Hobby pilots who are learning freestyle crash often and repair at the field. They need an affordable frame kit for a 3 inch FPV quadcopter, to which they add their own motors, electronics, cameras and battery. The finished craft weighs up to 250 g. It flies from wet grass, at 0 to 40 °C, and travels in a small case.

The frame must accept these bought items:

- motors with a 15.7 mm base and M2 screws on 9 to 12 mm circles, turning 76.2 mm propellers
- flight controller and video unit, each with M2 holes on a 20 or 25.5 mm square
- a 19 mm wide micro camera
- an action camera with the standard M5 finger mount
- a receiver up to 10 × 14 × 3.5 mm, with a T antenna 1.6 to 2.5 mm thick
- two video antennas with 3 to 3.3 mm stems
- a strapped four-cell pack of up to 850 mAh

The maker is a small firm with general sheet cutting, machining, casting, moulding, printing and finishing available in-house or nearby, and ordinary fastener suppliers.

| Target or limit | Value |
|---|---|
| Volume | 1,200 kits a year |
| Works cost, tooling spread over three years | €40 |
| Bare frame mass | 85 g at most |
| Length × width × height | 155 × 150 × 55 mm at most |
| Gap between propeller discs | 10 mm at least |
| Height free for the flight boards | 14 mm at least |
| Micro camera tilt, set by hand | 20 to 50° upward at least |
| Thrust | 3 N at each motor |
| Landing at 25 times the craft's weight | 15 N at each of four ground contacts |
| Battery load in a full-throttle climb | 6 N |
| Repair after a break at one rotor | 10 minutes, hand tools, boards left wired |

# The design

**What has to survive**

Thrust is mild. Landing governs: 0.25 kg × 9.81 × 25 = 61 N, or 15 N a corner, acting beyond the motor. A bump along one arm, or on the nose, can put the same 61 N into one place. Harder crashes will break something, so the frame must limit what breaks and make it quick to replace.

**Placing four discs around a body**

The motors sit 113.2 mm apart across the craft and 89 mm fore and aft, a 144 mm diagonal. Neighbouring discs clear by 89 − 76.2 = 12.8 mm. Between the left and right discs lies a lane of 113.2 − 76.2 = 37 mm, which takes the nose, 35 mm wide over its bumper.

| Choice | Taken | Alternative and why it loses |
|---|---|---|
| Rotor pattern | 113 × 89 mm | An 89 mm square leaves a 13 mm lane. A 113 mm square puts each motor 80 mm from the centre instead of 72, with longer arms |
| Arms | Four separate | One cross-shaped plate is simpler, but one break scraps it and means stripping the craft |
| Body plates | Two, overlapping only at the arms | A lower plate under the rear bay adds 46 × 31 × 2.5 mm, about 5 g before windows, and takes the receiver's place |
| Plate material | Phenolic laminate | Carbon laminate is roughly five times as strong and seven times as stiff, but much dearer. Aluminium has twice the density and stays bent |
| Soft parts | Moulded TPU | Printing needs no moulds, but solid moulded walls and repeatable pockets suit parts that grip by fractions of a millimetre |

The cost aim decides the laminate. The outlines would also suit carbon, if a stronger version is wanted.

**Arms that slide out**

Each 3.5 mm arm is clamped between the 2.5 mm bottom and middle plates. An outer M2 screw runs into a press nut. An inner M2 post continues upward to carry the boards. The root is slotted around that post, so with the outer screw out and the post eased, the arm pulls outward. A cross-shaped key between the four roots shares inward knocks with the posts. Both arm faces are alike, so a turned-over arm fits the other side: one cutting program and one spare.

At the plates' edge the arm is 7.8 mm wide, with a section modulus of 15.7 mm³ after its edge chamfers.

- Thrust: 3 N × 42.7 mm / 15.7 = 8 MPa.
- Landing: 15 N × 52.2 mm / 15.7 = 50 MPa.

In a landing the root levers against the plates. Its inner end, 19.6 mm inside their edge, presses down with 15 × 52.2 / 19.6 = 40 N, so the middle plate's lobe is pushed up with 55 N. At the front press-nut holes the lobe has about 6.8 mm of width left: 55 × 5 / (6.8 × 2.5² / 6) = 39 MPa. I require laminate with at least 100 MPa bending strength.

Stiffness is the price. At 8 GPa the arm's tip stiffness is 3 × 8,000 × 27.5 / 42.7³ = 8.5 N/mm. With 12 g at the tip it resonates near 135 Hz. Whether flight controllers can filter that must be flown before release; if not, the arm must be thicker or carbon.

**Stacking boards, camera and battery**

The middle plate carries both M2 squares at the centre and again 41 mm behind it. Its top is 20 mm below the top plate. A plain nut clamps each post to the plate, leaving 15.7 mm up to the lock nut. For a 25.5 mm board the posts move to a second set of holes that clamp the same arms.

The micro camera cannot share that 20 mm level. Even a 10 mm deep body tilted 20° stands 19 cos 20° + 10 sin 20° = 21.3 mm high. Its side plates therefore stand on the bottom plate, with 26 mm of height.

A silicone damper sits in each side plate, 11.5 mm in an 11 mm bore, and turns with the camera. A lug stops it at 15° and 60°. A 10 g camera whose mass lies 8 mm off the pivot needs 0.010 × 245 × 0.008 = 0.020 N·m in a landing at 25 times gravity. I estimate 0.1 N·m of friction, still to be measured.

The 2 mm top plate spans 44 mm between posts. With 13.4 mm of width left beside its windows, the pack causes 6 × 44 / 4 / 8.9 = 7 MPa. A 2 mm pad lifts the pack 0.7 mm above the screw heads.

**Soft parts at the edges**

Guards slip over the arm tips and carry the skids. Their pockets are 0.1 mm lower than the arm, and a 0.6 mm peg catches in the arm's window. A bumper wraps the nose, a hoop holds the receiver under the rear bay, and a tail mount takes three antennas. The action camera's fork screws down through the top plate.

**Materials and processes at 1,200 kits**

| Pieces | Material | Process and what it asks |
|---|---|---|
| Bottom, middle and top plates; 4 arms; key | Phenolic laminate | Routed without dedicated tooling; inner corners at least 0.8 mm radius |
| 2 camera plates | Aluminium 7075-T6, anodised | Milled; 5 mm bosses around tapped edge holes |
| 2 front and 4 rear standoffs, 26 and 20 mm | Aluminium 6061-T6, anodised | Turned and tapped at both ends |
| 4 guards, bumper, action camera base, receiver holder, antenna mount | TPU | Injection moulded; slides for the guards, fork and antenna mount; antenna sockets drilled afterwards |
| 2 dampers, badge | Silicone | Compression moulded |
| Battery pad | Rubber | Die cut, self-adhesive |
| M2 screws, nuts, spacers | Steel; aluminium spacers | Bought |

**Where the wires go**

Motor wires run along the arms and are tied through slots at the waist. Receiver leads leave through notches in the hoop and windows in the plate. Antenna leads pass an arch in the tail mount, and the battery lead drops into the top plate's open tail slot.

**Building and repairing it**

1. Press six nuts into the middle plate; add the rear standoffs and receiver holder.
2. Lay the key on the bottom plate, slide in the arms and lower the middle plate.
3. Fit the arm screws, then the posts with their nuts and spacers.
4. Add the front standoffs, the camera plates with their dampers, and the bumper.
5. Slide the antenna mount over the tail standoffs; close with the top plate and action camera base.
6. Push on the guards; stick on pad and badge.

To change an arm, pull off its guard, unscrew the motor, remove the outer screw and ease the post from below while a thin spanner holds its nut. With a 25.5 mm board the post runs through a closed hole in the arm and must come right out, which takes longer.

**Check against the brief**

| Target | Verdict |
|---|---|
| Disc gap 10 mm | Met: 12.8 mm |
| 155 × 150 × 55 mm | Met: 140.5 × 135 × 47.3 mm |
| Mass 85 g | Met at the specified 68.3 g; solid mouldings may bring it to about 74 g, to be weighed |
| Board height 14 mm | Met: 15.7 mm; on the 20 mm pattern the loose 2.5 mm spacers must come off the posts first, as only 13.2 mm is left above them |
| Tilt 20 to 50° | Met: 15 to 60°; holding friction to be tested |
| Thrust 3 N | Met: 8 MPa in the arm, of the laminate's 100 |
| Landing 15 N | To be tested: 50 MPa in the arm, 39 MPa in the middle plate, before local peaks at holes; the skids must first grow, as told below |
| Battery 6 N | Met: 7 MPa in the top plate, against 100 |
| Bought items | Met: motor slots for 9 to 12 mm circles, both board squares, 19 mm between the dampers, 4.2 mm of height for the 3.5 mm receiver, three-lug M5 fork. Antenna grip to be tested; the battery strap passes round the top plate's rear waist, 26 mm long and clear of the posts |
| Ten-minute repair | To be tested |
| Wet grass, 0 to 40 °C | To be tested: the laminate's cut edges are unsealed |
| €40 at 1,200 a year | Not costed; phenolic sheet, one arm for four corners and routing without tooling serve it. To be worked out before release, with the moulds spread over 3,600 kits |

These weak spots stay open. Phenolic arms will break in crashes that carbon would survive, which the buyer has yet to accept. The moulds cost more than printing would at this volume; if they push the kit over €40, the soft parts must be printed. The bumper's screw heads sit only 0.5 mm above flat ground. At 15 N a skid gives 15 × 52.2³ / (3 × 8,000 × 27.5) = 3.2 mm, so the heads strike: the skids must be about 3 mm taller. The screws through the bumper and the action camera base enter just 3.3 and 3 mm of thread; they should become M2×8, for 4.3 and 4 mm.

design.py (build123d, millimetres) builds the pieces and their assembly, and ends with product, the parts list, where each made piece names the folder of its shop programs. Its other words: bodies: what moves as one, the first standing still; joins: how the copies of a body hold; joints: a tree, each at 0 in the pose drawn; holds_by: the pair that keeps a setting, or hand, or load; stops: copies that meet at the end of a range; order: each copy with the way it comes from, and how far; show: about six seconds of the product at work; carries: the load of its use; yearly: how many are made in a year; spec: the ratings, loads, sizes and flows of such a product.

FILE: design.py
"""3 inch freestyle quadcopter frame, 144 mm wheelbase, as the assembled kit. The nose points to -y, so +x is the craft's left."""
import math

from build123d import *


# Outlines are lists of corners (x, y, radius); those of symmetric pieces give the half at +x.

# ---- Layout
WHEELBASE = 144
DIAGONAL_ANGLE = 38.2
ARM_ANGLE = 36
MOTOR_X = WHEELBASE / 2 * math.cos(math.radians(DIAGONAL_ANGLE))
MOTOR_Y = WHEELBASE / 2 * math.sin(math.radians(DIAGONAL_ANGLE))
SKID_H = 5.5
ARM_T = 3.5
PLATE_T = 2.5
TOP_T = 2
BOARD_ROOM = 20
EDGE_BREAK = 0.25
DRAFT = 0.5  # on the guards' walls and the antenna mount's sleeves
Z_ARM = SKID_H
Z_BOTTOM = Z_ARM - PLATE_T
Z_MIDDLE = Z_ARM + ARM_T
Z_DECK = Z_MIDDLE + PLATE_T
Z_TOP = Z_DECK + BOARD_ROOM
Z_ROOF = Z_TOP + TOP_T
NOSE_ROOM = Z_TOP - Z_ARM

# ---- Screws and their places
M2, M2_PITCH, M2_CORE = 2, 0.4, 1.6
M2_CLEAR = 2.2
M2_CLEAR_MOULDED = 2.4
HEAD_D, HEAD_H, HEAD_RIM, HEAD_CROWN_D = 3.5, 1.3, 0.4, 2.1
HEX_KEY, HEX_DEPTH = 1.5, 0.8
EAR_SCREW, PLATE_SCREW, COVER_SCREW, ARM_SCREW, STACK_SCREW = 5, 6, 7, 9, 28  # lengths
TAP_DEPTH, DRILL_DEPTH, DRILL_POINT = 5, 5.8, 118
SMALL_PATTERN, LARGE_PATTERN = 20, 25.5  # standard M2 squares of flight controllers and video units
VIDEO_BAY_Y = 41
POST_X = 12.75
INNER_SCREW = (SMALL_PATTERN / 2, SMALL_PATTERN / 2)
BOARD_SCREW = (LARGE_PATTERN / 2, LARGE_PATTERN / 2)
OUTER_SCREW = (18, 16.5)
BUMPER_SCREW = (POST_X, -45.3)
HEEL_SCREW = (POST_X, -37)
BROW_SCREW = (POST_X, -42)
FRONT_POST = (POST_X, -22)
MIDDLE_POST = (POST_X, 22)
TAIL_POST = (10.25, 61.3)
HOLDER_SCREW = (10, VIDEO_BAY_Y)
HEAD_CLEAR = 3.6
NUT_FLANGE_D, NUT_FLANGE_H = 4.9, 0.8
NUT_HOLE, NUT_SHANK_H = 3.2, 2
NUT_KNURL_D = 3.28  # a straight knurl, 3.5 over its teeth, drawn plain at its mean diameter
STANDOFF_D, STANDOFF_CHAMFER = 3.5, 0.2
# A plain nut clamps each stack post to the deck, with 15.7 for boards between it and the lock nut. For a 25.5 board the posts and their nuts move to
# that pattern, where they clamp the same arms; each spacer then lies under its post's head, in the bottom plate's wide hole
SPACER_D, SPACER_H = HEAD_D, PLATE_T
HEX_NUT_AF, HEX_NUT_H, LOCK_RING_D, LOCK_RING_H = 4, 1.6, 3.8, 0.6  # ISO 4032 and ISO 10511 M2

# ---- Arm: x runs outward from the motor's axis, y toward the horn
SHAFT_HOLE = 4.5
MOTOR_CIRCLES = (9, 12)  # standard M2 bolt circles of 1204 and 1404 motors
SHANK = [(-43, 3.9, 6), (-38.5, 3.85, 10), (-24, 4.55, 3), (-19.8, 3.55, 8), (-11.6, 3.4, 7), (-4.2, 8.9, 1.3), (-1, 6.35, 1.5), (0.8, 6.35, 1.5)]
HORN = [(4.6, -7, 2.5), (6.4, -6.4, 2), (15, 4.7, 1.2), (11.9, 6.8, 1.2), (8, 6.3, 2), (4.6, 7, 2.5)]
TIP_WINDOW_X = 8.6
TIP_WINDOW = [(4.2, 0, 0.8), (TIP_WINDOW_X, -2.8, 0.8), (TIP_WINDOW_X, 2.8, 0.8)]
BEVEL_FROM, BEVEL_TO = (-38.5, 3.7), (-19.5, 3.45)
BEVEL_DEPTH = 1.4
ROOT_X, ROOT_Y, ROOT_END = 4.5, 4.8, 4.3  # the faces that bear on the key, and the end's distance from the stack post
ROOT_HEEL = [(17, 21, 3), (ROOT_X, 13.2, 1.5)]  # in the frame's coordinates
ROOT_TOE = [(13.7, ROOT_Y, 1.5), (15.6, 6.9, 2), (22.8, 14.9, 6)]  # in the frame's coordinates
KEY_PLAY, KEY_X, KEY_Y, KEY_TONGUE, KEY_HOLE = 0.1, 11.5, 12, 2, 6

# ---- Plates
WAIST = (15.8, 6.9, 1.5)
LOBE = [(23, 14.9, 2), (23.6, 17.2, 1.5), (20.5, 21.5, 1.5), (18.3, 22, 2)]
FORK = (0, 14.3, 4)
TIE_SLOT_X, TIE_SLOT_W, TIE_SLOT_L = 13.75, 1.7, 7.8
NOSE = [(7.7, -47.2, 1), (10.8, -50.3, 1), (14.4, -50.3, 1), (16.1, -46.5, 1.5), (16.1, -43.8, 1.5), (14.2, -41, 1)]
NECK = [(15.5, -39, 1.5), (15.5, -35, 1.5), (13, -32.8, 1.5), (13, -26.5, 2), (15.9, -21.5, 0.8)]
NOSE_WINDOW = [(0, -37.2, 0.8), (-6.7, -44, 0.8), (6.7, -44, 0.8)]
BOTTOM_WINDOWS = [
    [(1.5, -33.6, 0.8), (6.6, -38.6, 0.8), (6.8, -35, 1), (8.1, -33, 1), (8.1, -27.2, 0.9), (1.5, -31.2, 0.8)],
    [(1.6, -27.2, 0.9), (6.7, -24.2, 1), (6.4, -21.5, 2), (7.8, -17.6, 1), (1.6, -15, 0.9)],
]
TAIL = [(15.5, 21.3, 1), (15.5, 32.6, 1.5), (12.5, 34.2, 1), (12.5, 36.7, 1), (15.3, 38.2, 1), (15.3, 43.6, 1), (12.5, 45.1, 1), (12.5, 47.6, 1),
        (15.5, 49.2, 1.5), (15.5, 55.8, 1.5), (14, 57.3, 1.5), (14, 62, 2), (13, 64.2, 2), (13, 68, 0.6), (8, 68, 0.6), (7, 66.2, 2), (3.7, 64, 1), (3.7, 60.7, 1.5)]
DIAMOND_WINDOW = [(0, 14.6, 2), (5.7, 17.4, 0.8), (0, 23.3, 0.8), (-5.7, 17.4, 0.8)]
BAY_WINDOWS = [(1.8, 14.5, 1), (5.2, 18.2, 0.8), (6.7, 16.6, 0.8), (6.4, 14.4, 2), (4.8, 11.6, 2), (6.2, 8.8, 1), (1.8, 6.6, 0.9)]  # y from the bay's centre
BAY_OPENING = [(3, 3, 2), (6.6, 5.2, 0.8)]  # one quarter, y from the bay's centre
TOP = [(3.5, -37.6, 1.5), (10.6, -45.3, 1), (14, -45.3, 1), (15.7, -42, 1.5), (15.7, -38.3, 1.5), (13.4, -34, 1.5), (13.4, -25.5, 1.5), (15.9, -21.5, 1.5),
       (15.9, -13.3, 1.5), (12.9, -9.5, 1.5), (12.9, 15.6, 1.5), (15.9, 19.4, 1.5), (15.9, 24.4, 1.5), (12.9, 28, 1.5), (12.9, 54.5, 1.5), (14.4, 56.6, 1.5),
       (14.4, 68, 1), (10, 69.9, 2), (5.3, 67.8, 2), (1.7, 67.8, 0.7), (1.7, 66.1, 0.5), (4.1, 66.1, 1.8), (4.1, 61.9, 1.8)]
TOP_FRONT_WINDOW = [(3.6, -20.1, 1.2), (5.9, -16.1, 1), (4, -14.8, 1.5)]
TOP_WINDOWS = [
    [(1.4, -28.1, 0.8), (6.9, -33.8, 0.8), (8.5, -32, 1), (8.5, -23.5, 0.9)],
    [(1.8, -8.5, 1), (6, -12, 1), (8, -9.7, 1), (8, -1, 1), (1.8, -5, 1)],
    [(1.8, 4.5, 1), (5, 1.6, 1), (8, 3, 1), (8, 13.8, 1), (1.8, 10, 1)],
    [(1.8, 14.2, 1), (8, 17.3, 1), (8, 22.8, 1), (1.8, 26.2, 1)],
    [(1.8, 30.5, 1), (8, 26.8, 1), (8, 35.8, 1), (1.8, 39, 1)],
    [(1.8, 44, 1), (8, 39.6, 1), (8, 52.4, 1), (1.8, 47.5, 1)],
]

# ---- Camera plates and dampers: outlines are (y, height over the bottom plate, radius)
CAMERA_W = 19  # standard micro camera
CAMERA_PLATE_T, CAMERA_WEB_T, CAMERA_TIP_T = 5, 3.5, 2.7
CAMERA_STEP_Y, CAMERA_CHAMFER = -54.5, 0.8
PIVOT_Y, PIVOT_H = -45, NOSE_ROOM / 2
TILT_MIN, TILT_MAX, TILT_SET = 15, 60, 25
CAMERA_NOSE = [(-48.7, NOSE_ROOM, 0.4), (-48.7, 24.2, 1.6), (-57, 16.5, 3), (-57, 9, 3), (-50.2, 0, 1.5)]  # heights
CAMERA_BACK = [(-42.9, 0, 0.3), (-42.9, 2.6, 1.6), (-39.4, 2.6, 1.6), (-39.4, 0, 0.3), (-34.6, 0, 0.5), (-34.6, 6.5, 2), (-36.6, 9.5, 3),
               (-36.6, 17, 3), (-39.4, 21, 3), (-39.4, NOSE_ROOM, 0.5)]
BOSS_W, BOSS_H = 5.2, 5.4
SEAT_D, LIP_D, LIP_T, LIP_SEAT_D = 11, 12.4, 1, 12.8
CHEEK_D = 13.4
DAMPER_SQUEEZE = 0.5  # on the diameter
LUG_W, LUG_REACH, LUG_PLAY, LUG_END_PLAY = 2.6, 7.4, 0.05, 0.25
CAMERA_SLOT, CAMERA_RECESS_W, CAMERA_GRIP = 5, 3.8, 3
WEB_IN_X = POST_X - CAMERA_WEB_T / 2
CHEEK_T = WEB_IN_X - CAMERA_W / 2

# ---- Arm guard, in the arm's coordinates
GUARD = [(1.4, -8.1, 0.4), (5.8, -9.6, 2.5), (16.9, 4.8, 2.5), (12.3, 9.3, 2.5), (8, 7.8, 0.5), (4.6, 9.5, 2.5), (1.4, 8.1, 0.4)]
GUARD_FLOOR_T, GUARD_ROOF_T = 1.4, 1.6
GUARD_GRIP = 0.1  # the pocket is so much lower than the arm, and squeezes it
MOTOR_BASE_D, MOTOR_PLAY = 15.7, 0.25  # standard 1404 motor
MOTOR_SEAT_R = MOTOR_BASE_D / 2 + MOTOR_PLAY
GUARD_TOP_OPENING = [(0, 9.6, 0), (MOTOR_SEAT_R, 4.5, 1.5)]
GUARD_FLOOR_OPENING = [(0, 6.3, 0), (5.4, 6.1, 1.2), (6.4, 3.9, 1.5)]
GUARD_TONGUE = (4.4, 0, 1)
GUARD_RECESS, GUARD_RECESS_DEPTH = [(9.6, -2.1, 0.3), (14.4, 4.4, 0.6), (11.9, 6.8, 0.6), (9.6, 6.1, 0.3)], 0.7
PEG_H, PEG_PLAY, PEG_ENTRY, PEG_EXIT = 0.6, 0.1, 20, 45  # the catch in the arm's window: height, side play and the angles of its ramps
SKID_ROOT = [(7.4, -7.2, 0.4), (16.7, 4.8, 2.4), (12.3, 9.1, 2.4), (5.6, 6.8, 0.4), (4.5, 0, 1)]
SKID_SOLE = [(8.7, 0.2, 0.2), (11.8, 4.2, 0.2), (11.2, 4.8, 0.2), (8.4, 3.8, 0.2), (7.8, 1.3, 0.2)]

# ---- Bumper
BUMPER = [(7.2, -48.5, 0.5), (10.3, -51.6, 1.5), (15.3, -51.6, 1.5), (17.4, -46.8, 2), (17.4, -43.4, 2), (16, -41.7, 0.5), (15.9, -40.8, 0.5), (15.2, -40, 0.3), (5, -44, 0.5)]
BUMPER_T, BUMPER_RIM, BUMPER_PLAY = 1.2, 2.4, 0.25

# ---- Action camera base
BASE = [(5.3, -39.3, 0.5), (10.6, -45.5, 1.2), (14.2, -45.5, 1.2), (16, -42, 1.5), (16, -38.3, 1.5), (13.7, -34, 1), (13.7, -25.5, 1), (16, -21.8, 1.2),
        (16, -20, 1.2), (14, -18.4, 1.2), (10.3, -18.4, 1.2), (6, -22.7, 1)]
BASE_T, BASE_CHAMFER = 2, 0.4
FORK_LUG_T, FORK_GAP, FORK_BOLT, FORK_CRADLE_R = 2.8, 3.3, 5.2, 7.8  # standard three-lug action camera fork for an M5 thumb screw
FORK_Y, FORK_H, FORK_R = -31.2, 8, 5.8  # height
FORK_FRONT, FORK_BACK = -39.3, -25.2
FORK_WINDOW = (-34.7, -28.2)
FORK_W = 3 * FORK_LUG_T + 2 * FORK_GAP
FORK_NUT_AF, FORK_NUT_DEPTH = 8, 1.6  # seat in the left lug for the thumb screw's standard ISO 4032 M5 nut

# ---- Receiver holder: y from the bay's centre
HOOP_ROOT = [(8, 7.8, 1), (3.8, 12.3, 1)]
HOOP_EDGE = [(8, 6.9, 1), (3.6, 11.2, 1)]
HOOP_INSIDE = [(6.4, 6.4, 0.6), (3.1, 9.9, 0.6)]
HOOP_H, HOOP_BAR_W, HOOP_BAR_T = 5.4, 4.8, 1.2  # heights
HOOP_NOTCH = [(3, 0, 0), (3, 0.8, 0), (1.2, 2.6, 0)]  # across the wall: (x, height, radius)
EAR = [(7, 5.7, 0), (13.2, 2.3, 1)]
EAR_RECESS = [(8, -4, 0), (15, 0, 2.3), (8, 4, 0)]
EAR_H, EAR_SEAT = 2.6, 1.6

# ---- Antenna mount: side outlines are (y, height over the middle plate, radius)
SLEEVE_H, SLEEVE_D = BOARD_ROOM - 0.4, 6.4
MOUNT_H, SHELF_H = 18, 9
MOUNT_WALL, MOUNT_FOOT = (66.2, 69.4), (67.2, 68.2)
WALL = [(MOUNT_FOOT[0], 0, 0), (MOUNT_FOOT[1], 0, 0), (MOUNT_WALL[1], SHELF_H, 0), (MOUNT_WALL[1], MOUNT_H, 0), (MOUNT_WALL[0], MOUNT_H, 0), (MOUNT_WALL[0], SHELF_H, 0)]
MOUNT_ARCH = [(0, 0, 0), (4.7, 0, 0), (4.7, 5, 1), (1.5, 8, 1), (0, 8, 0)]  # across the wall: (x, height, radius)
FIN_X, FLANK_X = (11, 13.1), 14.1
FIN = [(TAIL_POST[1], 0, 0), (80, 0, 0.5), (81.4, 1.6, 0.5), (81.4, 4.5, 1), (70, MOUNT_H, 0), (TAIL_POST[1], MOUNT_H, 0)]  # heights
FLANK_ROOT = [(TAIL_POST[1], 0, 0), (65, 0, 0), (75.4, SHELF_H, 1), (69.4, MOUNT_H, 0), (TAIL_POST[1], MOUNT_H, 0)]
FLANK_FACE = [(TAIL_POST[1], 1.2, 0), (64.8, 1.2, 0), (74.1, SHELF_H, 0.5), (68.2, MOUNT_H, 0), (TAIL_POST[1], MOUNT_H, 0)]
SHELF = [(MOUNT_FOOT[1], 0, 0), (76.5, 7.8, 0), (76.5, SHELF_H, 0.4), (MOUNT_FOOT[1], SHELF_H, 0)]
CLIP_Y, CLIP_H, CLIP_L, CLIP_W, CLIP_CHAMFER = 72.5, 2.4, 18.6, 4.6, 0.6
CLIP_BORE = 2.4  # for the receiver's T antenna, whose bar is 1.6 to 2.5 across
CLIP_THROAT = 1.2  # behind a flared mouth; the notches for the bar's ends and its lead are fully open
CLIP_RELIEF_W, CLIP_RELIEF_H = 1.1, 5  # a slot over the bore, which makes the rear jaw a long spring
SOCKET_MOUTH = (6.7, 77.4, MOUNT_H)
SOCKET_RISE, SOCKET_SPLAY = 55, 12
SOCKET_D, SOCKET_BORE, SOCKET_L = 6.3, 3.4, 7
SOCKET_WEB_W, SOCKET_NECK_D = 2.6, 5
SOCKET_BORE_L = 24  # runs on through the arch's wall, so that a U.FL plug passes straight
SOCKET_LIP_D, SOCKET_LIP_AT, SOCKET_LIP_L = 2.9, 4, 0.4  # stretches over an antenna's stem of 3 to 3.3

# ---- Pad and badge
PAD_W, PAD_L, PAD_R, PAD_Y = 20, 70, 3, 20.7
PAD_T = 2  # carries the battery clear of the screw heads
BADGE_W, BADGE_R, BADGE_EDGE = 10, 2.4, 1.2
BADGE_T = 1.5


def pair(*places):
    """Each place and its twin across the centre line."""
    return [(side * x, y) for x, y in places for side in (1, -1)]


def square(place, y0=0):
    """The four corners of a pattern about (0, y0)."""
    return pair((place[0], y0 - place[1]), (place[0], y0 + place[1]))


def across(corners):
    return [(-x, y, r) for x, y, r in reversed(corners)]


def ahead(corners):
    return [(x, -y, r) for x, y, r in reversed(corners)]


def moved(corners, dy):
    return [(x, y + dy, r) for x, y, r in corners]


def whole(half):
    return half + across([c for c in half if c[0]])


def quartered(quarter):
    return whole(ahead(quarter) + quarter)


def profile(corners, plane=Plane.XY):
    """A sketch of a polygon with a radius at each corner."""
    points, turns = [Vector(x, y) for x, y, _ in corners], []
    for k, (point, (_, _, r)) in enumerate(zip(points, corners)):
        back, on = (points[k - 1] - point).normalized(), (points[(k + 1) % len(points)] - point).normalized()
        half = math.radians(back.get_angle(on)) / 2
        turns.append((point + back * r / math.tan(half), point + (back + on).normalized() * r * (1 / math.sin(half) - 1), point + on * r / math.tan(half)))
    edges = [Edge.make_three_point_arc(*turn) for turn, corner in zip(turns, corners) if corner[2]]
    edges += [Edge.make_line(turns[k - 1][2], turn[0]) for k, turn in enumerate(turns)]
    with BuildSketch(plane) as sketch:
        add(Face(Wire(edges)))
    return sketch.sketch


def grown(sketch, by):
    return Face(sketch.face().outer_wire().offset_2d(by))


UP = (0, 0, 1)
ARM_FRAME = Plane(Location((MOTOR_X, MOTOR_Y, 0), (0, 0, ARM_ANGLE)))
NOTCH_FRAME = Plane(Location((*INNER_SCREW, 0), (0, 0, ARM_ANGLE)))


def on_arm(x, y, *rest):
    p = ARM_FRAME.to_local_coords(Vector(x, y))
    return (p.X, p.Y, *rest)


def by_notch(along, aside, r):
    p = NOTCH_FRAME.from_local_coords((along, aside))
    return (p.X, p.Y, r)


def root_end(play, r):
    """Where the root's square end meets its two flanks, in the frame's coordinates."""
    c, s = math.cos(math.radians(ARM_ANGLE)), math.sin(math.radians(ARM_ANGLE))
    reach = INNER_SCREW[0] * c + INNER_SCREW[1] * s - ROOT_END - play
    x, y = ROOT_X - play, ROOT_Y - play
    return (x, (reach - x * c) / s, r), ((reach - y * s) / c, y, r)


def arm_outline():
    half = M2_CLEAR / 2
    heel, toe = root_end(0, 1)
    notch = [by_notch(-ROOT_END, half, 1), by_notch(half, half, half - 0.05), by_notch(half, -half, half - 0.05), by_notch(-ROOT_END, -half, 1)]
    root = [on_arm(*c) for c in (*ROOT_HEEL, heel, *notch, toe, *ROOT_TOE)]
    return ahead(SHANK)[::-1][1:] + HORN + SHANK[::-1] + root


def key_outline():
    half, seat = M2_CLEAR / 2 - KEY_PLAY, -ROOT_END - KEY_PLAY
    heel, toe = root_end(KEY_PLAY, 0.8)
    tongue = [by_notch(seat, -half, 0.8), by_notch(seat + KEY_TONGUE, -half, 0.8), by_notch(seat + KEY_TONGUE, half, 0.8), by_notch(seat, half, 0.8)]
    return quartered([(KEY_X, toe[1], 1), toe, *tongue, heel, (heel[0], KEY_Y, 1)])


CLAMP = ahead([WAIST, *LOBE]) + [WAIST, *LOBE]
BOTTOM_OUTLINE = whole(NOSE + NECK + CLAMP + [FORK])
BOTTOM_CUTOUTS = [NOSE_WINDOW, *BOTTOM_WINDOWS, *map(across, BOTTOM_WINDOWS)]
BOTTOM_HOLES = {M2_CLEAR: square(INNER_SCREW) + square(OUTER_SCREW) + pair(FRONT_POST, HEEL_SCREW, BUMPER_SCREW), HEAD_CLEAR: square(BOARD_SCREW)}
MIDDLE_OUTLINE = whole(ahead([FORK]) + CLAMP + TAIL)
BAY_PAIR = [moved(BAY_WINDOWS, VIDEO_BAY_Y), moved(ahead(BAY_WINDOWS), VIDEO_BAY_Y)]
MIDDLE_CUTOUTS = [DIAMOND_WINDOW, moved(quartered(BAY_OPENING[::-1]), VIDEO_BAY_Y), *BAY_PAIR, *map(across, BAY_PAIR)]
NUT_PLACES = square(OUTER_SCREW) + pair(HOLDER_SCREW)
BOARD_PLACES = [place for y in (0, VIDEO_BAY_Y) for corner in (INNER_SCREW, BOARD_SCREW) for place in square(corner, y)]
MIDDLE_HOLES = {M2_CLEAR: BOARD_PLACES + pair(MIDDLE_POST, TAIL_POST), NUT_HOLE: NUT_PLACES}
TOP_OUTLINE = whole(TOP)
TOP_CUTOUTS = [whole(TOP_FRONT_WINDOW), *TOP_WINDOWS, *map(across, TOP_WINDOWS)]
TOP_HOLES = {M2_CLEAR: pair(BROW_SCREW, FRONT_POST, MIDDLE_POST, TAIL_POST)}
ARM_HOLES = {M2_CLEAR: [on_arm(*BOARD_SCREW), on_arm(*OUTER_SCREW)], SHAFT_HOLE: [(0, 0)]}


def carbon_plate(outline, thickness, cutouts, holes, slots=None):
    """A routed plate on z = 0, with its rim chamfered on both faces."""
    with BuildPart() as plate:
        extrude(profile(outline), thickness, dir=UP)
        chamfer(plate.faces().filter_by(Plane.XY).edges(), EDGE_BREAK)
        for cutout in cutouts:
            extrude(profile(cutout), thickness, dir=UP, mode=Mode.SUBTRACT)
        with BuildSketch():
            for d, places in holes.items():
                with Locations(*places):
                    Circle(d / 2)
            if slots:
                add(slots)
        extrude(amount=thickness, mode=Mode.SUBTRACT)
    return plate.part


def tie_slots():
    with BuildSketch() as slots:
        with Locations(*pair((TIE_SLOT_X, 0))):
            SlotOverall(TIE_SLOT_L, TIE_SLOT_W, rotation=90)
    return slots.sketch


def make_bottom_plate():
    return carbon_plate(BOTTOM_OUTLINE, PLATE_T, BOTTOM_CUTOUTS, BOTTOM_HOLES, tie_slots())


def make_middle_plate():
    return carbon_plate(MIDDLE_OUTLINE, PLATE_T, MIDDLE_CUTOUTS, MIDDLE_HOLES, tie_slots())


def make_top_plate():
    return carbon_plate(TOP_OUTLINE, TOP_T, TOP_CUTOUTS, TOP_HOLES)


def make_key():
    """The cross between the arm roots, with a tongue for each root's notch"""
    with BuildPart() as key:
        extrude(profile(key_outline()), ARM_T, dir=UP)
        Hole(KEY_HOLE / 2)
    return key.part


def motor_slots():
    with BuildSketch() as slots:
        with PolarLocations(sum(MOTOR_CIRCLES) / 4, 4, start_angle=45):
            SlotCenterToCenter((MOTOR_CIRCLES[1] - MOTOR_CIRCLES[0]) / 2, M2_CLEAR)
    return slots.sketch


def make_arm():
    """Alike on both faces, so that it serves the other side turned over."""
    with BuildPart() as arm:
        add(carbon_plate(arm_outline(), ARM_T, [TIP_WINDOW], ARM_HOLES, motor_slots()))
        run = Vector(BEVEL_TO) - Vector(BEVEL_FROM)
        section = Plane(origin=BEVEL_FROM, x_dir=Vector(UP).cross(run), z_dir=run)
        with BuildPart(mode=Mode.PRIVATE) as bevels:
            extrude(profile([(0, 0, 0), (BEVEL_DEPTH, 0, 0), (BEVEL_DEPTH, BEVEL_DEPTH, 0)], section), run.length, dir=run.normalized())
            mirror(about=Plane.XY.offset(ARM_T / 2))
            mirror(about=Plane.XZ)
        add(bevels.part, mode=Mode.SUBTRACT)
    return arm.part


def blind_thread():
    """The room of a tapped M2 hole, from z = 0 toward -z."""
    point = M2_CORE / 2 / math.tan(math.radians(DRILL_POINT / 2))
    with BuildPart() as hole:
        with BuildSketch(Plane.XZ):
            Polygon((0, 0), (M2 / 2, 0), (M2 / 2, -TAP_DEPTH), (M2_CORE / 2, -TAP_DEPTH), (M2_CORE / 2, -DRILL_DEPTH), (0, -DRILL_DEPTH - point), align=None)
        revolve(axis=Axis.Z)
    return hole.part


def camera_bosses(plane=Plane.XY):
    """The three pads that keep the full thickness round the screws."""
    with BuildSketch(plane) as bosses:
        with Locations((BUMPER_SCREW[1], 0), (HEEL_SCREW[1], 0), (BROW_SCREW[1], NOSE_ROOM)):
            SlotOverall(2 * BOSS_H, BOSS_W, rotation=90)
    return bosses.sketch


def camera_seat(plane=Plane.XY):
    """The damper's bore, with the notch whose ends stop the tilt"""
    with BuildSketch(plane) as seat:
        with Locations((PIVOT_Y, PIVOT_H)):
            Circle(SEAT_D / 2)
        pivot, r = Vector(PIVOT_Y, PIVOT_H), LUG_W / 2 + LUG_PLAY
        high, mid, low = (Vector(-1, 0).rotate(Axis.Z, -tilt) for tilt in (TILT_MAX, (TILT_MIN + TILT_MAX) / 2, TILT_MIN))
        above, below = high.rotate(Axis.Z, -90) * r, low.rotate(Axis.Z, 90) * r
        with BuildLine():
            Polyline(pivot + high * LUG_REACH + above, pivot + above, pivot + below, pivot + low * LUG_REACH + below)
            RadiusArc(pivot + high * LUG_REACH + above, pivot + high * (LUG_REACH + r), -r)
            ThreePointArc(*[pivot + way * (LUG_REACH + r) for way in (high, mid, low)])
            RadiusArc(pivot + low * (LUG_REACH + r), pivot + low * LUG_REACH + below, -r)
        make_face()
    return seat.sketch


def camera_rim():
    """The nose's edges, drawn on past the top and the feet so that their chamfer runs out."""
    (brow, top, _), *_, (y2, z2, _), (y3, z3, _) = CAMERA_NOSE
    high, low = (brow, top + BOSS_H), (2 * y3 - y2, 2 * z3 - z2)
    return [(0, high[1], 0), (*high, 0), *CAMERA_NOSE[1:-1], (*low, 0), (0, low[1], 0)]


def make_left_camera_plate():
    """x = 0 is the plane of its screws, z = 0 its feet."""
    side, inner, step = Plane.YZ, -CAMERA_WEB_T / 2, CAMERA_WEB_T - CAMERA_TIP_T
    outline = profile(CAMERA_NOSE + CAMERA_BACK, side)
    with BuildPart() as plate:
        extrude(profile(camera_rim(), side), CAMERA_WEB_T / 2, both=True)
        inside, outside = plate.faces().filter_by(Plane.YZ).sort_by(Axis.X)
        chamfer(outside.edges() + inside.edges(), CAMERA_CHAMFER)
        extrude(camera_bosses(side), CAMERA_PLATE_T / 2, both=True)
        extrude(outline, CAMERA_PLATE_T, both=True, mode=Mode.INTERSECT)
        with BuildSketch():  # the tip is thinned, out of the lens's view
            tip = CAMERA_NOSE[2][0]
            Polygon((inner, CAMERA_STEP_Y), (inner, tip), (inner + step, tip), (inner + step, CAMERA_STEP_Y - step), align=None)
        extrude(amount=NOSE_ROOM, mode=Mode.SUBTRACT)
        extrude(camera_seat(side), CAMERA_PLATE_T, both=True, mode=Mode.SUBTRACT)
        with BuildSketch(side.offset(CAMERA_WEB_T / 2 - LIP_T)):
            with Locations((PIVOT_Y, PIVOT_H)):
                Circle(LIP_SEAT_D / 2)
        extrude(amount=CAMERA_PLATE_T, mode=Mode.SUBTRACT)
        with Locations(*[Location((0, y, 0), (180, 0, 0)) for _, y in (BUMPER_SCREW, HEEL_SCREW)], Location((0, BROW_SCREW[1], NOSE_ROOM))):
            add(blind_thread(), mode=Mode.SUBTRACT)
    return plate.part


def make_right_camera_plate():
    return mirror(make_left_camera_plate(), Plane.YZ)


def make_damper():
    """z runs outward from the plate's inner face; the lug points along x, as the lens does."""
    with BuildPart() as damper:
        with BuildSketch(Plane.XZ):
            neck, shoulder = (SEAT_D + DAMPER_SQUEEZE) / 2, CAMERA_WEB_T - LIP_T
            Polygon((0, -CHEEK_T), (CHEEK_D / 2, -CHEEK_T), (CHEEK_D / 2, 0), (neck, 0), (neck, shoulder), (LIP_D / 2, shoulder),
                    (LIP_D / 2, shoulder + LIP_T / 2), (SEAT_D / 2, CAMERA_WEB_T), (0, CAMERA_WEB_T), align=None)
        revolve(axis=Axis.Z)
        with BuildSketch():  # stop lug
            reach = LUG_REACH - LUG_END_PLAY
            SlotCenterPoint((reach / 2, 0), (reach, 0), LUG_W)
        extrude(amount=shoulder)
        with BuildSketch(Plane.XY.offset(CAMERA_GRIP - CHEEK_T)):  # room for the heads of the camera's screws
            SlotCenterToCenter(CAMERA_SLOT, CAMERA_RECESS_W, rotation=90)
        extrude(amount=CAMERA_WEB_T, mode=Mode.SUBTRACT)
        with BuildSketch():  # takes the one central M2 screw of a standard micro camera, or a pair
            SlotCenterToCenter(CAMERA_SLOT, M2, rotation=90)
        extrude(amount=CAMERA_WEB_T, both=True, mode=Mode.SUBTRACT)
    return damper.part


def standoff(length):
    with BuildPart() as post:
        Cylinder(STANDOFF_D / 2, length, align=(Align.CENTER, Align.CENTER, Align.MIN))
        chamfer(post.edges().filter_by(GeomType.CIRCLE), STANDOFF_CHAMFER)
        with Locations(Location((0, 0, length)), Location((0, 0, 0), (180, 0, 0))):
            add(blind_thread(), mode=Mode.SUBTRACT)
    return post.part


def make_front_standoff():
    return standoff(NOSE_ROOM)


def make_rear_standoff():
    return standoff(BOARD_ROOM)


def guard_pocket():
    """The room of the arm's tip. z = 0 is the arm's underside."""
    with BuildPart() as pocket:
        extrude(profile(arm_outline()), ARM_T - GUARD_GRIP, dir=UP)
    return pocket.part


def make_guard_a():
    """A sleeve that is stretched over the arm's horn, with claws that close behind the pad's lobes."""
    level, floor, roof = Plane.XY.offset, -GUARD_FLOOR_T, ARM_T + GUARD_ROOF_T
    with BuildPart() as peg:  # rises from the floor into the arm's window
        crest = TIP_WINDOW_X - PEG_H / math.tan(math.radians(PEG_EXIT))
        toe = TIP_WINDOW[0][0] + TIP_WINDOW[0][2]
        ramps = [(toe, 0, 0), (toe + PEG_H / math.tan(math.radians(PEG_ENTRY)), PEG_H, 0), (crest, PEG_H, 0), (TIP_WINDOW_X, 0, 0)]
        extrude(profile(ramps, Plane.XZ), MOTOR_SEAT_R, both=True)
        extrude(grown(profile(TIP_WINDOW), -PEG_PLAY), PEG_H, dir=UP, mode=Mode.INTERSECT)
    with BuildPart() as guard:
        extrude(profile(GUARD, level(floor)), roof - floor, dir=UP, taper=DRAFT)
        chamfer(guard.faces().sort_by(Axis.Z)[-1].edges(), EDGE_BREAK)
        loft([profile(SKID_ROOT, level(floor)), profile(SKID_SOLE, level(-SKID_H))], ruled=True)
        add(guard_pocket(), mode=Mode.SUBTRACT)
        extrude(profile(ahead(GUARD_TOP_OPENING)[::-1] + GUARD_TOP_OPENING[::-1], level(ARM_T - GUARD_GRIP)), ARM_T, dir=UP, mode=Mode.SUBTRACT)
        opening = ahead(GUARD_FLOOR_OPENING)[::-1] + [GUARD_TONGUE] + GUARD_FLOOR_OPENING[::-1]
        extrude(profile(opening, level(-SKID_H)), SKID_H, dir=UP, mode=Mode.SUBTRACT)
        extrude(profile(GUARD_RECESS, level(roof - GUARD_RECESS_DEPTH)), GUARD_RECESS_DEPTH, dir=UP, mode=Mode.SUBTRACT)
        add(peg.part)
    return guard.part


def make_guard_b():
    return mirror(make_guard_a(), Plane.XZ)


def make_bumper():
    """z = 0 is the bottom plate's underside."""
    with BuildPart() as bumper:
        extrude(profile(whole(BUMPER), Plane.XY.offset(-BUMPER_T)), BUMPER_T + BUMPER_RIM, dir=UP)
        chamfer(bumper.faces().sort_by(Axis.Z)[0].edges(), EDGE_BREAK)
        extrude(grown(profile(BOTTOM_OUTLINE), BUMPER_PLAY), BUMPER_RIM, dir=UP, mode=Mode.SUBTRACT)
        with Locations(*pair(BUMPER_SCREW)):
            Hole(M2_CLEAR_MOULDED / 2)
    return bumper.part


def fork_side():
    """A lug's outline: two tangents from its feet to its round head."""
    with BuildSketch(Plane.YZ) as side:
        with BuildLine():
            front, back = (FORK_FRONT, BASE_T), (FORK_BACK, BASE_T)
            ends = []
            for foot, way in ((front, -1), (back, 1)):
                reach = Vector(foot) - Vector(FORK_Y, FORK_H)
                turn = math.degrees(math.acos(FORK_R / reach.length))
                ends.append(Vector(FORK_Y, FORK_H) + reach.normalized().rotate(Axis.Z, way * turn) * FORK_R)
            Polyline(ends[0], front, (FORK_FRONT, 0), (FORK_BACK, 0), back, ends[1])
            ThreePointArc(ends[1], (FORK_Y, FORK_H + FORK_R), ends[0])
        make_face()
    return side.sketch


def fork_bolt(past=0):
    """The room of the thumb screw and its nut, drawn on past the left lug."""
    with BuildPart() as room:
        with BuildSketch(Plane.YZ):
            with Locations((FORK_Y, FORK_H)):
                Circle(FORK_BOLT / 2)
        extrude(amount=FORK_W / 2, both=True)
        with BuildSketch(Plane.YZ.offset(FORK_W / 2 - FORK_NUT_DEPTH)):
            with Locations((FORK_Y, FORK_H)):
                RegularPolygon(FORK_NUT_AF / 2, 6, major_radius=False)
        extrude(amount=FORK_NUT_DEPTH + past)
    return room.part


def make_camera_base():
    """The action camera's fork; z = 0 lies on the top plate."""
    pitch = FORK_LUG_T + FORK_GAP
    with BuildPart() as lug:
        extrude(fork_side(), FORK_LUG_T / 2, both=True)
        chamfer(lug.faces().filter_by(Plane.YZ).edges(), EDGE_BREAK)
    with BuildPart() as base:
        extrude(profile(whole(BASE)), BASE_T, dir=UP)
        chamfer(base.faces().sort_by(Axis.Z)[-1].edges(), BASE_CHAMFER)
        extrude(fork_side(), pitch, both=True)
        with BuildSketch(Plane.YZ):  # cradle for the camera's own lugs
            with Locations((FORK_Y, FORK_H)):
                Circle(FORK_CRADLE_R)
            with Locations((sum(FORK_WINDOW) / 2, 0)):
                Rectangle(FORK_WINDOW[1] - FORK_WINDOW[0], 2 * BASE_T)
        extrude(amount=pitch, both=True, mode=Mode.SUBTRACT)
        with GridLocations(pitch, 0, 3, 1):
            add(lug.part)
        add(fork_bolt(), mode=Mode.SUBTRACT)
        with Locations(*pair(BROW_SCREW, FRONT_POST)):
            Hole(M2_CLEAR_MOULDED / 2)
    return base.part


def make_receiver_holder():
    """z = 0 lies against the middle plate, and z points away from it."""
    with BuildPart() as holder:
        loft([profile(quartered(HOOP_ROOT)), profile(quartered(HOOP_EDGE), Plane.XY.offset(HOOP_H))], ruled=True)
        ear = ahead(EAR)[::-1] + EAR[::-1]
        for corners, recess in ((ear, EAR_RECESS), (across(ear), across(EAR_RECESS))):
            extrude(profile(corners), EAR_H, dir=UP)
            extrude(profile(recess, Plane.XY.offset(EAR_SEAT)), EAR_H, dir=UP, mode=Mode.SUBTRACT)
        extrude(profile(quartered(HOOP_INSIDE)), HOOP_H, dir=UP, mode=Mode.SUBTRACT)
        with Locations((0, 0, HOOP_H - HOOP_BAR_T / 2)):
            Box(2 * HOOP_EDGE[0][0], HOOP_BAR_W, HOOP_BAR_T)
        extrude(profile(whole(HOOP_NOTCH), Plane.XZ), HOOP_ROOT[1][1] + 1, both=True, mode=Mode.SUBTRACT)  # ways for the receiver's leads
        with Locations(*pair((HOLDER_SCREW[0], 0))):
            Hole(M2_CLEAR_MOULDED / 2)
    return holder.part


def socket_mouth(side=1):
    """z runs down the socket, x level toward the outside."""
    rise, splay = math.radians(SOCKET_RISE), math.radians(side * SOCKET_SPLAY)
    x, y, z = SOCKET_MOUTH
    return Plane(origin=(side * x, y, z), x_dir=(side * math.cos(splay), -side * math.sin(splay), 0),
                 z_dir=-Vector(math.cos(rise) * math.sin(splay), math.cos(rise) * math.cos(splay), math.sin(rise)))


def clip_notch(plane, at):
    """A U that is open downward, as wide and as high as the clip's bore."""
    with BuildSketch(plane) as opening:
        with Locations((at, 0)):
            SlotCenterToCenter(2 * CLIP_H, CLIP_BORE, rotation=90)
    return opening.sketch


def antenna_mount_blank():
    """As moulded, with solid sockets. z = 0 stands on the middle plate. The half at +x is built and mirrored."""
    mouth, slope = socket_mouth(), math.tan(math.radians(DRAFT))
    web = Plane(origin=SOCKET_MOUTH, x_dir=Vector(UP).cross(mouth.x_dir), z_dir=mouth.x_dir)
    reach, drop = SOCKET_MOUTH[1] - sum(MOUNT_WALL) / 2, MOUNT_H - SHELF_H
    with BuildPart() as sleeve_bore:
        with BuildSketch(Plane.XZ):
            Polygon((0, 0), *[(STANDOFF_D / 2 + slope * abs(z - SHELF_H), z) for z in (0, SHELF_H, SLEEVE_H)], (0, SLEEVE_H), align=None)
        revolve(axis=Axis.Z)
    with BuildPart() as sleeve:
        with BuildSketch(Plane.XZ):
            Polygon((0, 0), *[(SLEEVE_D / 2 - slope * abs(z - SHELF_H), z) for z in (0, SHELF_H, SLEEVE_H)], (0, SLEEVE_H), align=None)
        revolve(axis=Axis.Z)
        Box(SLEEVE_D / 2, MOUNT_FOOT[0] - TAIL_POST[1], MOUNT_H, align=(Align.CENTER, Align.MIN, Align.MIN))
    with BuildPart() as socket:  # for a video antenna, on a foot from the shelf and a web from the wall
        with BuildSketch(mouth):
            Circle(SOCKET_D / 2)
        extrude(amount=SOCKET_L)
        with BuildSketch(mouth.offset(SOCKET_L)):
            Circle(SOCKET_D / 2)
        extrude(amount=drop, dir=(0, 0, -1))
        with BuildSketch(mouth):
            Circle(SOCKET_NECK_D / 2)
        extrude(amount=2 * SOCKET_L)
        extrude(profile([(0, 0, 0), (-reach, 0, 0), (-reach, -drop, 0), (-drop / math.tan(math.radians(SOCKET_RISE)), -drop, 0)], web), SOCKET_WEB_W / 2, both=True)
        split(bisect_by=Plane.XY.offset(MOUNT_H), keep=Keep.BOTTOM)
        split(bisect_by=Plane.XY.offset(SHELF_H), keep=Keep.TOP)
    with BuildPart() as mount:
        extrude(profile(WALL, Plane.YZ), FIN_X[0], dir=(1, 0, 0))
        extrude(profile(FIN, Plane.YZ.offset(FIN_X[0])), FIN_X[1] - FIN_X[0], dir=(1, 0, 0))
        loft([profile(FLANK_ROOT, Plane.YZ.offset(FIN_X[1])), profile(FLANK_FACE, Plane.YZ.offset(FLANK_X))], ruled=True)
        extrude(profile(SHELF, Plane.YZ), FIN_X[0], dir=(1, 0, 0))
        add(socket.part)
        # Clip for the receiver's antenna
        with BuildSketch() as clip:
            with Locations((0, CLIP_Y)):
                Rectangle(CLIP_L / 2, CLIP_W, align=(Align.MIN, Align.CENTER))
            chamfer(clip.vertices().group_by(Axis.X)[-1], CLIP_CHAMFER)
        extrude(amount=SHELF[1][1])
        with BuildSketch(Plane.YZ):
            with Locations((CLIP_Y, CLIP_H)):
                Circle(CLIP_BORE / 2)
            with Locations((CLIP_Y + (CLIP_BORE - CLIP_RELIEF_W) / 2, (CLIP_H + CLIP_RELIEF_H - CLIP_RELIEF_W / 2) / 2)):
                SlotCenterToCenter(CLIP_RELIEF_H - CLIP_H - CLIP_RELIEF_W / 2, CLIP_RELIEF_W, rotation=90)
            throat = CLIP_H - math.sqrt(CLIP_BORE ** 2 - CLIP_THROAT ** 2) / 2
            with Locations((CLIP_Y, 0)):
                Polygon((-CLIP_BORE / 2, 0), (CLIP_BORE / 2, 0), (CLIP_THROAT / 2, throat), (-CLIP_THROAT / 2, throat), align=None)
        extrude(amount=CLIP_L / 2, mode=Mode.SUBTRACT)
        extrude(clip_notch(Plane.YZ.offset(CLIP_L / 2), CLIP_Y), FLANK_X, dir=(1, 0, 0), mode=Mode.SUBTRACT)
        # Arch for the antenna leads, and the way to it from the clip
        extrude(profile(MOUNT_ARCH, Plane.XZ.offset(-MOUNT_WALL[0])), CLIP_Y - CLIP_W / 2 - MOUNT_WALL[0], dir=(0, 1, 0), mode=Mode.SUBTRACT)
        extrude(clip_notch(Plane.XZ.offset(-CLIP_Y), 0), CLIP_W, dir=(0, -1, 0), mode=Mode.SUBTRACT)
        with Locations(TAIL_POST):
            add(sleeve.part)
            add(sleeve_bore.part, mode=Mode.SUBTRACT)
        mirror(about=Plane.YZ)
    return mount.part


def make_antenna_mount():
    r, lip = SOCKET_BORE / 2, SOCKET_LIP_D / 2
    cone, foot = (r - lip) / math.tan(math.radians(DRILL_POINT / 2)), SOCKET_LIP_AT + SOCKET_LIP_L
    with BuildPart() as bore:
        with BuildSketch(Plane.XZ):
            Polygon((0, -r), (r, -r), (r, SOCKET_LIP_AT - cone), (lip, SOCKET_LIP_AT), (lip, foot), (r, foot + cone), (r, SOCKET_BORE_L), (0, SOCKET_BORE_L), align=None)
        revolve(axis=Axis.Z)
    with BuildPart() as mount:
        add(antenna_mount_blank())
        with Locations(socket_mouth(1), socket_mouth(-1)):
            add(bore.part, mode=Mode.SUBTRACT)
    return mount.part


def make_pad():
    with BuildPart() as pad:
        with BuildSketch():
            RectangleRounded(PAD_W, PAD_L, PAD_R)
        extrude(amount=PAD_T)
    return pad.part


def make_badge():
    with BuildPart() as badge:
        with BuildSketch():
            RectangleRounded(BADGE_W, BADGE_W, BADGE_R)
        extrude(amount=BADGE_T)
        fillet(badge.faces().sort_by(Axis.Z)[-1].edges(), BADGE_EDGE)
    return badge.part


def make_screw(length):
    """Button head M2 with a hexagon socket; z = 0 is the face under the head."""
    tip = (M2 - M2_CORE) / 2
    with BuildPart() as screw:
        with BuildSketch(Plane.XZ):
            with BuildLine():
                Polyline((HEAD_CROWN_D / 2, HEAD_H), (0, HEAD_H), (0, -length), (M2_CORE / 2, -length), (M2 / 2, tip - length), (M2 / 2, 0), (HEAD_D / 2, 0), (HEAD_D / 2, HEAD_RIM))
                RadiusArc((HEAD_D / 2, HEAD_RIM), (HEAD_CROWN_D / 2, HEAD_H), -HEAD_D / 2)
            make_face()
        revolve(axis=Axis.Z)
        with BuildSketch(Plane.XY.offset(HEAD_H)):
            RegularPolygon(HEX_KEY / 2, 6, major_radius=False, rotation=30)
        extrude(amount=-HEX_DEPTH, mode=Mode.SUBTRACT)
    return screw.part


def make_press_nut():
    """z = 0 is the flange's underside."""
    with BuildPart() as nut:
        Cylinder(NUT_FLANGE_D / 2, NUT_FLANGE_H, align=(Align.CENTER, Align.CENTER, Align.MIN))
        Cylinder(NUT_KNURL_D / 2, NUT_SHANK_H, align=(Align.CENTER, Align.CENTER, Align.MAX))
        rims = nut.edges().filter_by(GeomType.CIRCLE).sort_by(Axis.Z)
        chamfer([rims[0], rims[-1]], EDGE_BREAK)
        Hole(M2 / 2)
    return nut.part


def make_spacer():
    with BuildPart() as spacer:
        Cylinder(SPACER_D / 2, SPACER_H, align=(Align.CENTER, Align.CENTER, Align.MIN))
        Hole(M2_CLEAR / 2)
    return spacer.part


def make_stack_nut():
    with BuildPart() as nut:
        with BuildSketch():
            RegularPolygon(HEX_NUT_AF / 2, 6, major_radius=False)
        extrude(amount=HEX_NUT_H)
        Hole(M2 / 2)
    return nut.part


def make_lock_nut():
    with BuildPart() as nut:
        add(make_stack_nut())
        Cylinder(LOCK_RING_D / 2, HEX_NUT_H + LOCK_RING_H, align=(Align.CENTER, Align.CENTER, Align.MIN))
        Hole(M2 / 2)
    return nut.part


def upright(places, z):
    return [Pos(x, y, z) for x, y in places]


def hanging(places, z):
    return [Pos(x, y, z) * Rot(180, 0, 0) for x, y in places]

# Front left, front right, rear left, rear right
CORNERS = [(1, -1), (-1, -1), (1, 1), (-1, 1)]
HEADINGS = [-ARM_ANGLE, 180 + ARM_ANGLE, ARM_ANGLE, 180 - ARM_ANGLE]
MOTORS = [Location((sx * MOTOR_X, sy * MOTOR_Y, Z_ARM), (0, 0, heading)) for (sx, sy), heading in zip(CORNERS, HEADINGS)]
TURNED_OVER = Pos(0, 0, ARM_T) * Rot(180, 0, 0)
LENS = (0, -math.cos(math.radians(TILT_SET)), math.sin(math.radians(TILT_SET)))
DAMPERS = [Plane(origin=(side * WEB_IN_X, PIVOT_Y, Z_ARM + PIVOT_H), x_dir=LENS, z_dir=(side, 0, 0)).location for side in (1, -1)]

if __name__ == "__main__":
    arm, guard_a, guard_b, damper = make_arm(), make_guard_a(), make_guard_b(), make_damper()
    front_standoff, rear_standoff = make_front_standoff(), make_rear_standoff()
    ear_screw, plate_screw, cover_screw, arm_screw, stack_screw = map(make_screw, (EAR_SCREW, PLATE_SCREW, COVER_SCREW, ARM_SCREW, STACK_SCREW))
    press_nut, stack_nut, spacer, lock_nut = make_press_nut(), make_stack_nut(), make_spacer(), make_lock_nut()
    assembly = Compound(children=[
        Pos(0, 0, Z_BOTTOM) * make_bottom_plate(),  # Bottom plate-1
        Pos(0, 0, Z_ARM) * make_key(),  # Key-1
        MOTORS[0] * TURNED_OVER * arm,  # Arm-1
        MOTORS[1] * arm,  # Arm-2
        MOTORS[2] * arm,  # Arm-3
        MOTORS[3] * TURNED_OVER * arm,  # Arm-4
        Pos(0, 0, Z_MIDDLE) * make_middle_plate(),  # Middle plate-1
        Pos(0, 0, Z_TOP) * make_top_plate(),  # Top plate-1
        Pos(POST_X, 0, Z_ARM) * make_left_camera_plate(),  # Left camera plate-1
        Pos(-POST_X, 0, Z_ARM) * make_right_camera_plate(),  # Right camera plate-1
        *[place * damper for place in DAMPERS],  # Camera damper
        *[place * front_standoff for place in upright(pair(FRONT_POST), Z_ARM)],  # Front standoff
        *[place * rear_standoff for place in upright(pair(MIDDLE_POST, TAIL_POST), Z_DECK)],  # Rear standoff
        *[MOTORS[k] * guard_a for k in (1, 2)],  # Arm guard A
        *[MOTORS[k] * guard_b for k in (0, 3)],  # Arm guard B
        Pos(0, 0, Z_BOTTOM) * make_bumper(),  # Bumper-1
        Pos(0, 0, Z_ROOF) * make_camera_base(),  # Action camera base-1
        Pos(0, VIDEO_BAY_Y, Z_MIDDLE) * Rot(180, 0, 0) * make_receiver_holder(),  # Receiver holder-1
        Pos(0, 0, Z_DECK) * make_antenna_mount(),  # Antenna mount-1
        Pos(0, PAD_Y, Z_ROOF) * make_pad(),  # Battery pad-1
        Pos(0, 0, Z_BOTTOM) * Rot(180, 0, 0) * make_badge(),  # Badge-1
        *[place * press_nut for place in upright(NUT_PLACES, Z_DECK)],  # Press nut
        *[place * arm_screw for place in hanging(square(OUTER_SCREW), Z_BOTTOM)],  # Arm screw
        *[place * stack_screw for place in hanging(square(INNER_SCREW), Z_BOTTOM)],  # Stack screw
        *[place * stack_nut for place in upright(square(INNER_SCREW), Z_DECK)],  # Stack nut
        *[place * spacer for place in upright(square(INNER_SCREW), Z_DECK + HEX_NUT_H)],  # Stack spacer
        *[place * lock_nut for place in upright(square(INNER_SCREW), Z_DECK + HEX_NUT_H + SPACER_H)],  # Lock nut
        *[place * ear_screw for place in hanging(pair(HOLDER_SCREW), Z_MIDDLE - EAR_SEAT)],  # Holder screw
        *[place * plate_screw for place in hanging(pair(MIDDLE_POST, TAIL_POST), Z_MIDDLE)],  # Plate screw
        *[place * plate_screw for place in hanging(pair(FRONT_POST, HEEL_SCREW), Z_BOTTOM)],  # Plate screw
        *[place * plate_screw for place in upright(pair(MIDDLE_POST, TAIL_POST), Z_ROOF)],  # Plate screw
        *[place * cover_screw for place in hanging(pair(BUMPER_SCREW), Z_BOTTOM - BUMPER_T)],  # Cover screw
        *[place * cover_screw for place in upright(pair(BROW_SCREW, FRONT_POST), Z_ROOF + BASE_T)],  # Cover screw
    ])


def copies(name, first, last):
    return [f"{name}-{k}" for k in range(first, last + 1)]


def thread(male, start, end):
    return {"male": male, "d": M2, "pitch": M2_PITCH, "from": list(start), "to": list(end)}


def button_screw(length):
    return {"bought": f"button head screw M2x{length}, hexagon socket, grade 12.9, with thread locker", "material": "alloy steel 42CrMo4", "finish": "#8d8d90 steel",
            "threads": [thread(True, (0, 0, 0), (0, 0, -length))]}


def standoff_entry(folder, length):
    return {"folder": folder, "material": "aluminium 6061-T6", "finish": "black anodised aluminium",
            "threads": [thread(False, (0, 0, 0), (0, 0, TAP_DEPTH)), thread(False, (0, 0, length), (0, 0, length - TAP_DEPTH))]}


CARBON = {"material": "phenolic laminate", "finish": "#282728 plastic"}
SOFT = {"material": "TPU", "finish": "#323132 plastic"}
CAMERA_PLATE = {"material": "aluminium 7075-T6", "finish": "#48484a anodised aluminium",
                "threads": [*(thread(False, (0, y, 0), (0, y, TAP_DEPTH)) for _, y in (BUMPER_SCREW, HEEL_SCREW)),
                            thread(False, (0, BROW_SCREW[1], NOSE_ROOM), (0, BROW_SCREW[1], NOSE_ROOM - TAP_DEPTH))]}
OUTWARD = [[math.cos(math.radians(heading)), math.sin(math.radians(heading)), 0] for heading in HEADINGS]
GUARDS = ["Arm guard B-1", "Arm guard A-1", "Arm guard A-2", "Arm guard B-2"]
SKID_AT = ARM_FRAME.from_local_coords(profile(SKID_SOLE).face().center())
ABOVE, BELOW = [0, 0, 1], [0, 0, -1]
SIDES = [("left", "Left camera plate-1", "Camera damper-1", 1), ("right", "Right camera plate-1", "Camera damper-2", -1)]
TILT_RANGE = [TILT_MIN - TILT_SET, TILT_MAX - TILT_SET]
MOTOR_THRUST = 3  # newtons, a 1404 motor at full throttle
BATTERY_LOAD = 6  # newtons, a four-cell 850 mAh pack in a full-throttle climb
LANDING_LOAD = 15  # newtons on each skid, a 250 g craft landing with 25 times its weight

product = {
    "name": "3 inch FPV quadcopter frame, 144 mm",
    "yearly": 1200,
    "pieces": {
        "Bottom plate": {"folder": "bottom_plate", **CARBON},
        "Middle plate": {"folder": "middle_plate", **CARBON},
        "Top plate": {"folder": "top_plate", **CARBON},
        "Arm": {"folder": "arm", **CARBON},
        "Key": {"folder": "key", **CARBON},
        "Left camera plate": {"folder": "left_camera_plate", **CAMERA_PLATE},
        "Right camera plate": {"folder": "right_camera_plate", **CAMERA_PLATE},
        "Camera damper": {"folder": "damper", "material": "silicone", "finish": "#c9b92a rubber"},
        "Front standoff": standoff_entry("front_standoff", NOSE_ROOM),
        "Rear standoff": standoff_entry("rear_standoff", BOARD_ROOM),
        "Arm guard A": {"folder": "guard_a", **SOFT},
        "Arm guard B": {"folder": "guard_b", **SOFT},
        "Bumper": {"folder": "bumper", **SOFT},
        "Action camera base": {"folder": "camera_base", **SOFT},
        "Receiver holder": {"folder": "receiver_holder", **SOFT},
        "Antenna mount": {"folder": "antenna_mount", **SOFT},
        "Battery pad": {"folder": "pad", "material": "rubber", "finish": "#807d7f rubber"},
        "Badge": {"folder": "badge", "material": "silicone", "finish": "#444344 rubber"},
        "Press nut": {"bought": "knurled press nut M2", "material": "steel C45", "finish": "blackened steel", "threads": [thread(False, (0, 0, NUT_FLANGE_H), (0, 0, -NUT_SHANK_H))]},
        "Holder screw": button_screw(EAR_SCREW),
        "Plate screw": button_screw(PLATE_SCREW),
        "Cover screw": button_screw(COVER_SCREW),
        "Arm screw": button_screw(ARM_SCREW),
        "Stack screw": button_screw(STACK_SCREW),
        "Stack nut": {"bought": "ISO4032 M2"},
        "Stack spacer": {"bought": f"aluminium spacer sleeve M2, {SPACER_D} x {SPACER_H}", "material": "aluminium 6061-T6", "finish": "black anodised aluminium"},
        "Lock nut": {"bought": "ISO10511 M2"},
    },
    "bodies": {"frame": ["Bottom plate-1"], **{f"{side} camera seat": [damper_copy] for side, _, damper_copy, _ in SIDES}},
    "joins": [
        *[[nut, "Middle plate-1", "press"] for nut in copies("Press nut", 1, len(NUT_PLACES))],
        *[[guard, arm_copy, "snap"] for guard, arm_copy in zip(GUARDS, copies("Arm", 1, 4))],
        # Pad and badge are stuck on by self-adhesive tape, on the silicone badge over a primer
        ["Battery pad-1", "Top plate-1", "glue"],
        ["Badge-1", "Bottom plate-1", "glue"],
    ],
    # The kit is sold without motors, boards or cables: it has no drives, and its pads only locate the four rotor axes.
    # Its one axis is set by hand. The builder's camera, screwed between the dampers, turns both as one; without it they are two hinges
    "joints": [{"name": f"camera tilt {side}", "type": "hinge", "on": "frame", "moves": f"{side} camera seat", "at": [way * POST_X, PIVOT_Y, Z_ARM + PIVOT_H],
                "axis": [-1, 0, 0], "range": TILT_RANGE, "holds_by": [damper_copy, plate]} for side, plate, damper_copy, way in SIDES],
    "stops": [{"joint": f"camera tilt {side}", "at": end, "between": [damper_copy, plate]} for side, plate, damper_copy, _ in SIDES for end in TILT_RANGE],
    "order": [
        {"put": ["Bottom plate-1"]},
        {"put": ["Key-1"], "from": ABOVE, "travel": 10},
        *[{"put": [arm_copy], "from": way, "travel": 25} for arm_copy, way in zip(copies("Arm", 1, 4), OUTWARD)],
        {"group": "deck", "steps": [
            {"put": ["Middle plate-1"]},
            {"put": copies("Press nut", 1, len(NUT_PLACES)), "from": ABOVE, "travel": 10},
            {"put": copies("Rear standoff", 1, 4), "from": ABOVE, "travel": 10},
            {"put": copies("Plate screw", 1, 4), "from": BELOW, "travel": 12},
            {"put": ["Receiver holder-1"], "from": BELOW, "travel": 10},
            {"put": copies("Holder screw", 1, 2), "from": BELOW, "travel": 15}]},
        {"put": ["@deck"], "from": ABOVE, "travel": 20},
        {"put": copies("Arm screw", 1, 4), "from": BELOW, "travel": 15},
        {"put": copies("Stack screw", 1, 4), "from": BELOW, "travel": 35},
        {"put": copies("Stack nut", 1, 4), "from": ABOVE, "travel": 25},
        {"put": copies("Stack spacer", 1, 4), "from": ABOVE, "travel": 25},
        {"put": copies("Lock nut", 1, 4), "from": ABOVE, "travel": 25},
        {"put": copies("Front standoff", 1, 2), "from": ABOVE, "travel": 15},
        {"put": copies("Plate screw", 5, 6), "from": BELOW, "travel": 12},
        *[step for side, plate, damper_copy, way in SIDES for step in (
            {"group": f"{side} cheek", "steps": [{"put": [plate]}, {"put": [damper_copy], "from": [-way, 0, 0], "travel": 8}]},
            {"put": [f"@{side} cheek"], "from": ABOVE, "travel": 30})],
        {"put": copies("Plate screw", 7, 8), "from": BELOW, "travel": 12},
        {"put": ["Bumper-1"], "from": BELOW, "travel": 10},
        {"put": copies("Cover screw", 1, 2), "from": BELOW, "travel": 15},
        {"put": ["Antenna mount-1"], "from": ABOVE, "travel": 25},
        {"put": ["Top plate-1"], "from": ABOVE, "travel": 10},
        {"put": copies("Plate screw", 9, 12), "from": ABOVE, "travel": 12},
        {"put": ["Action camera base-1"], "from": ABOVE, "travel": 10},
        {"put": copies("Cover screw", 3, 6), "from": ABOVE, "travel": 25},
        *[{"put": [guard], "from": way, "travel": 20} for guard, way in zip(GUARDS, OUTWARD)],
        {"put": ["Battery pad-1"], "from": ABOVE, "travel": 10},
        {"put": ["Badge-1"], "from": BELOW, "travel": 10},
    ],
    "show": [{"move": {f"camera tilt {side}": angle for side, *_ in SIDES}, "seconds": 2} for angle in (TILT_RANGE[1], TILT_RANGE[0], 0)],
    "carries": [{"on": ["Battery pad-1"], "newtons": BATTERY_LOAD}],
    "spec": {
        "size": [135, None, None],
        "grams": 68.3,
        "mates": [["Middle plate-1", f"holes {SMALL_PATTERN}"], ["Middle plate-1", f"holes {LARGE_PATTERN}"]],
        "loads": [*[{"on": arm_copy, "newtons": MOTOR_THRUST, "way": ABOVE, "at": [sx * MOTOR_X, sy * MOTOR_Y, Z_MIDDLE]} for arm_copy, (sx, sy) in zip(copies("Arm", 1, 4), CORNERS)],
                  *[{"on": guard, "newtons": LANDING_LOAD, "way": ABOVE, "at": [sx * SKID_AT.X, sy * SKID_AT.Y, 0]} for guard, (sx, sy) in zip(GUARDS, CORNERS)]],
    },
}
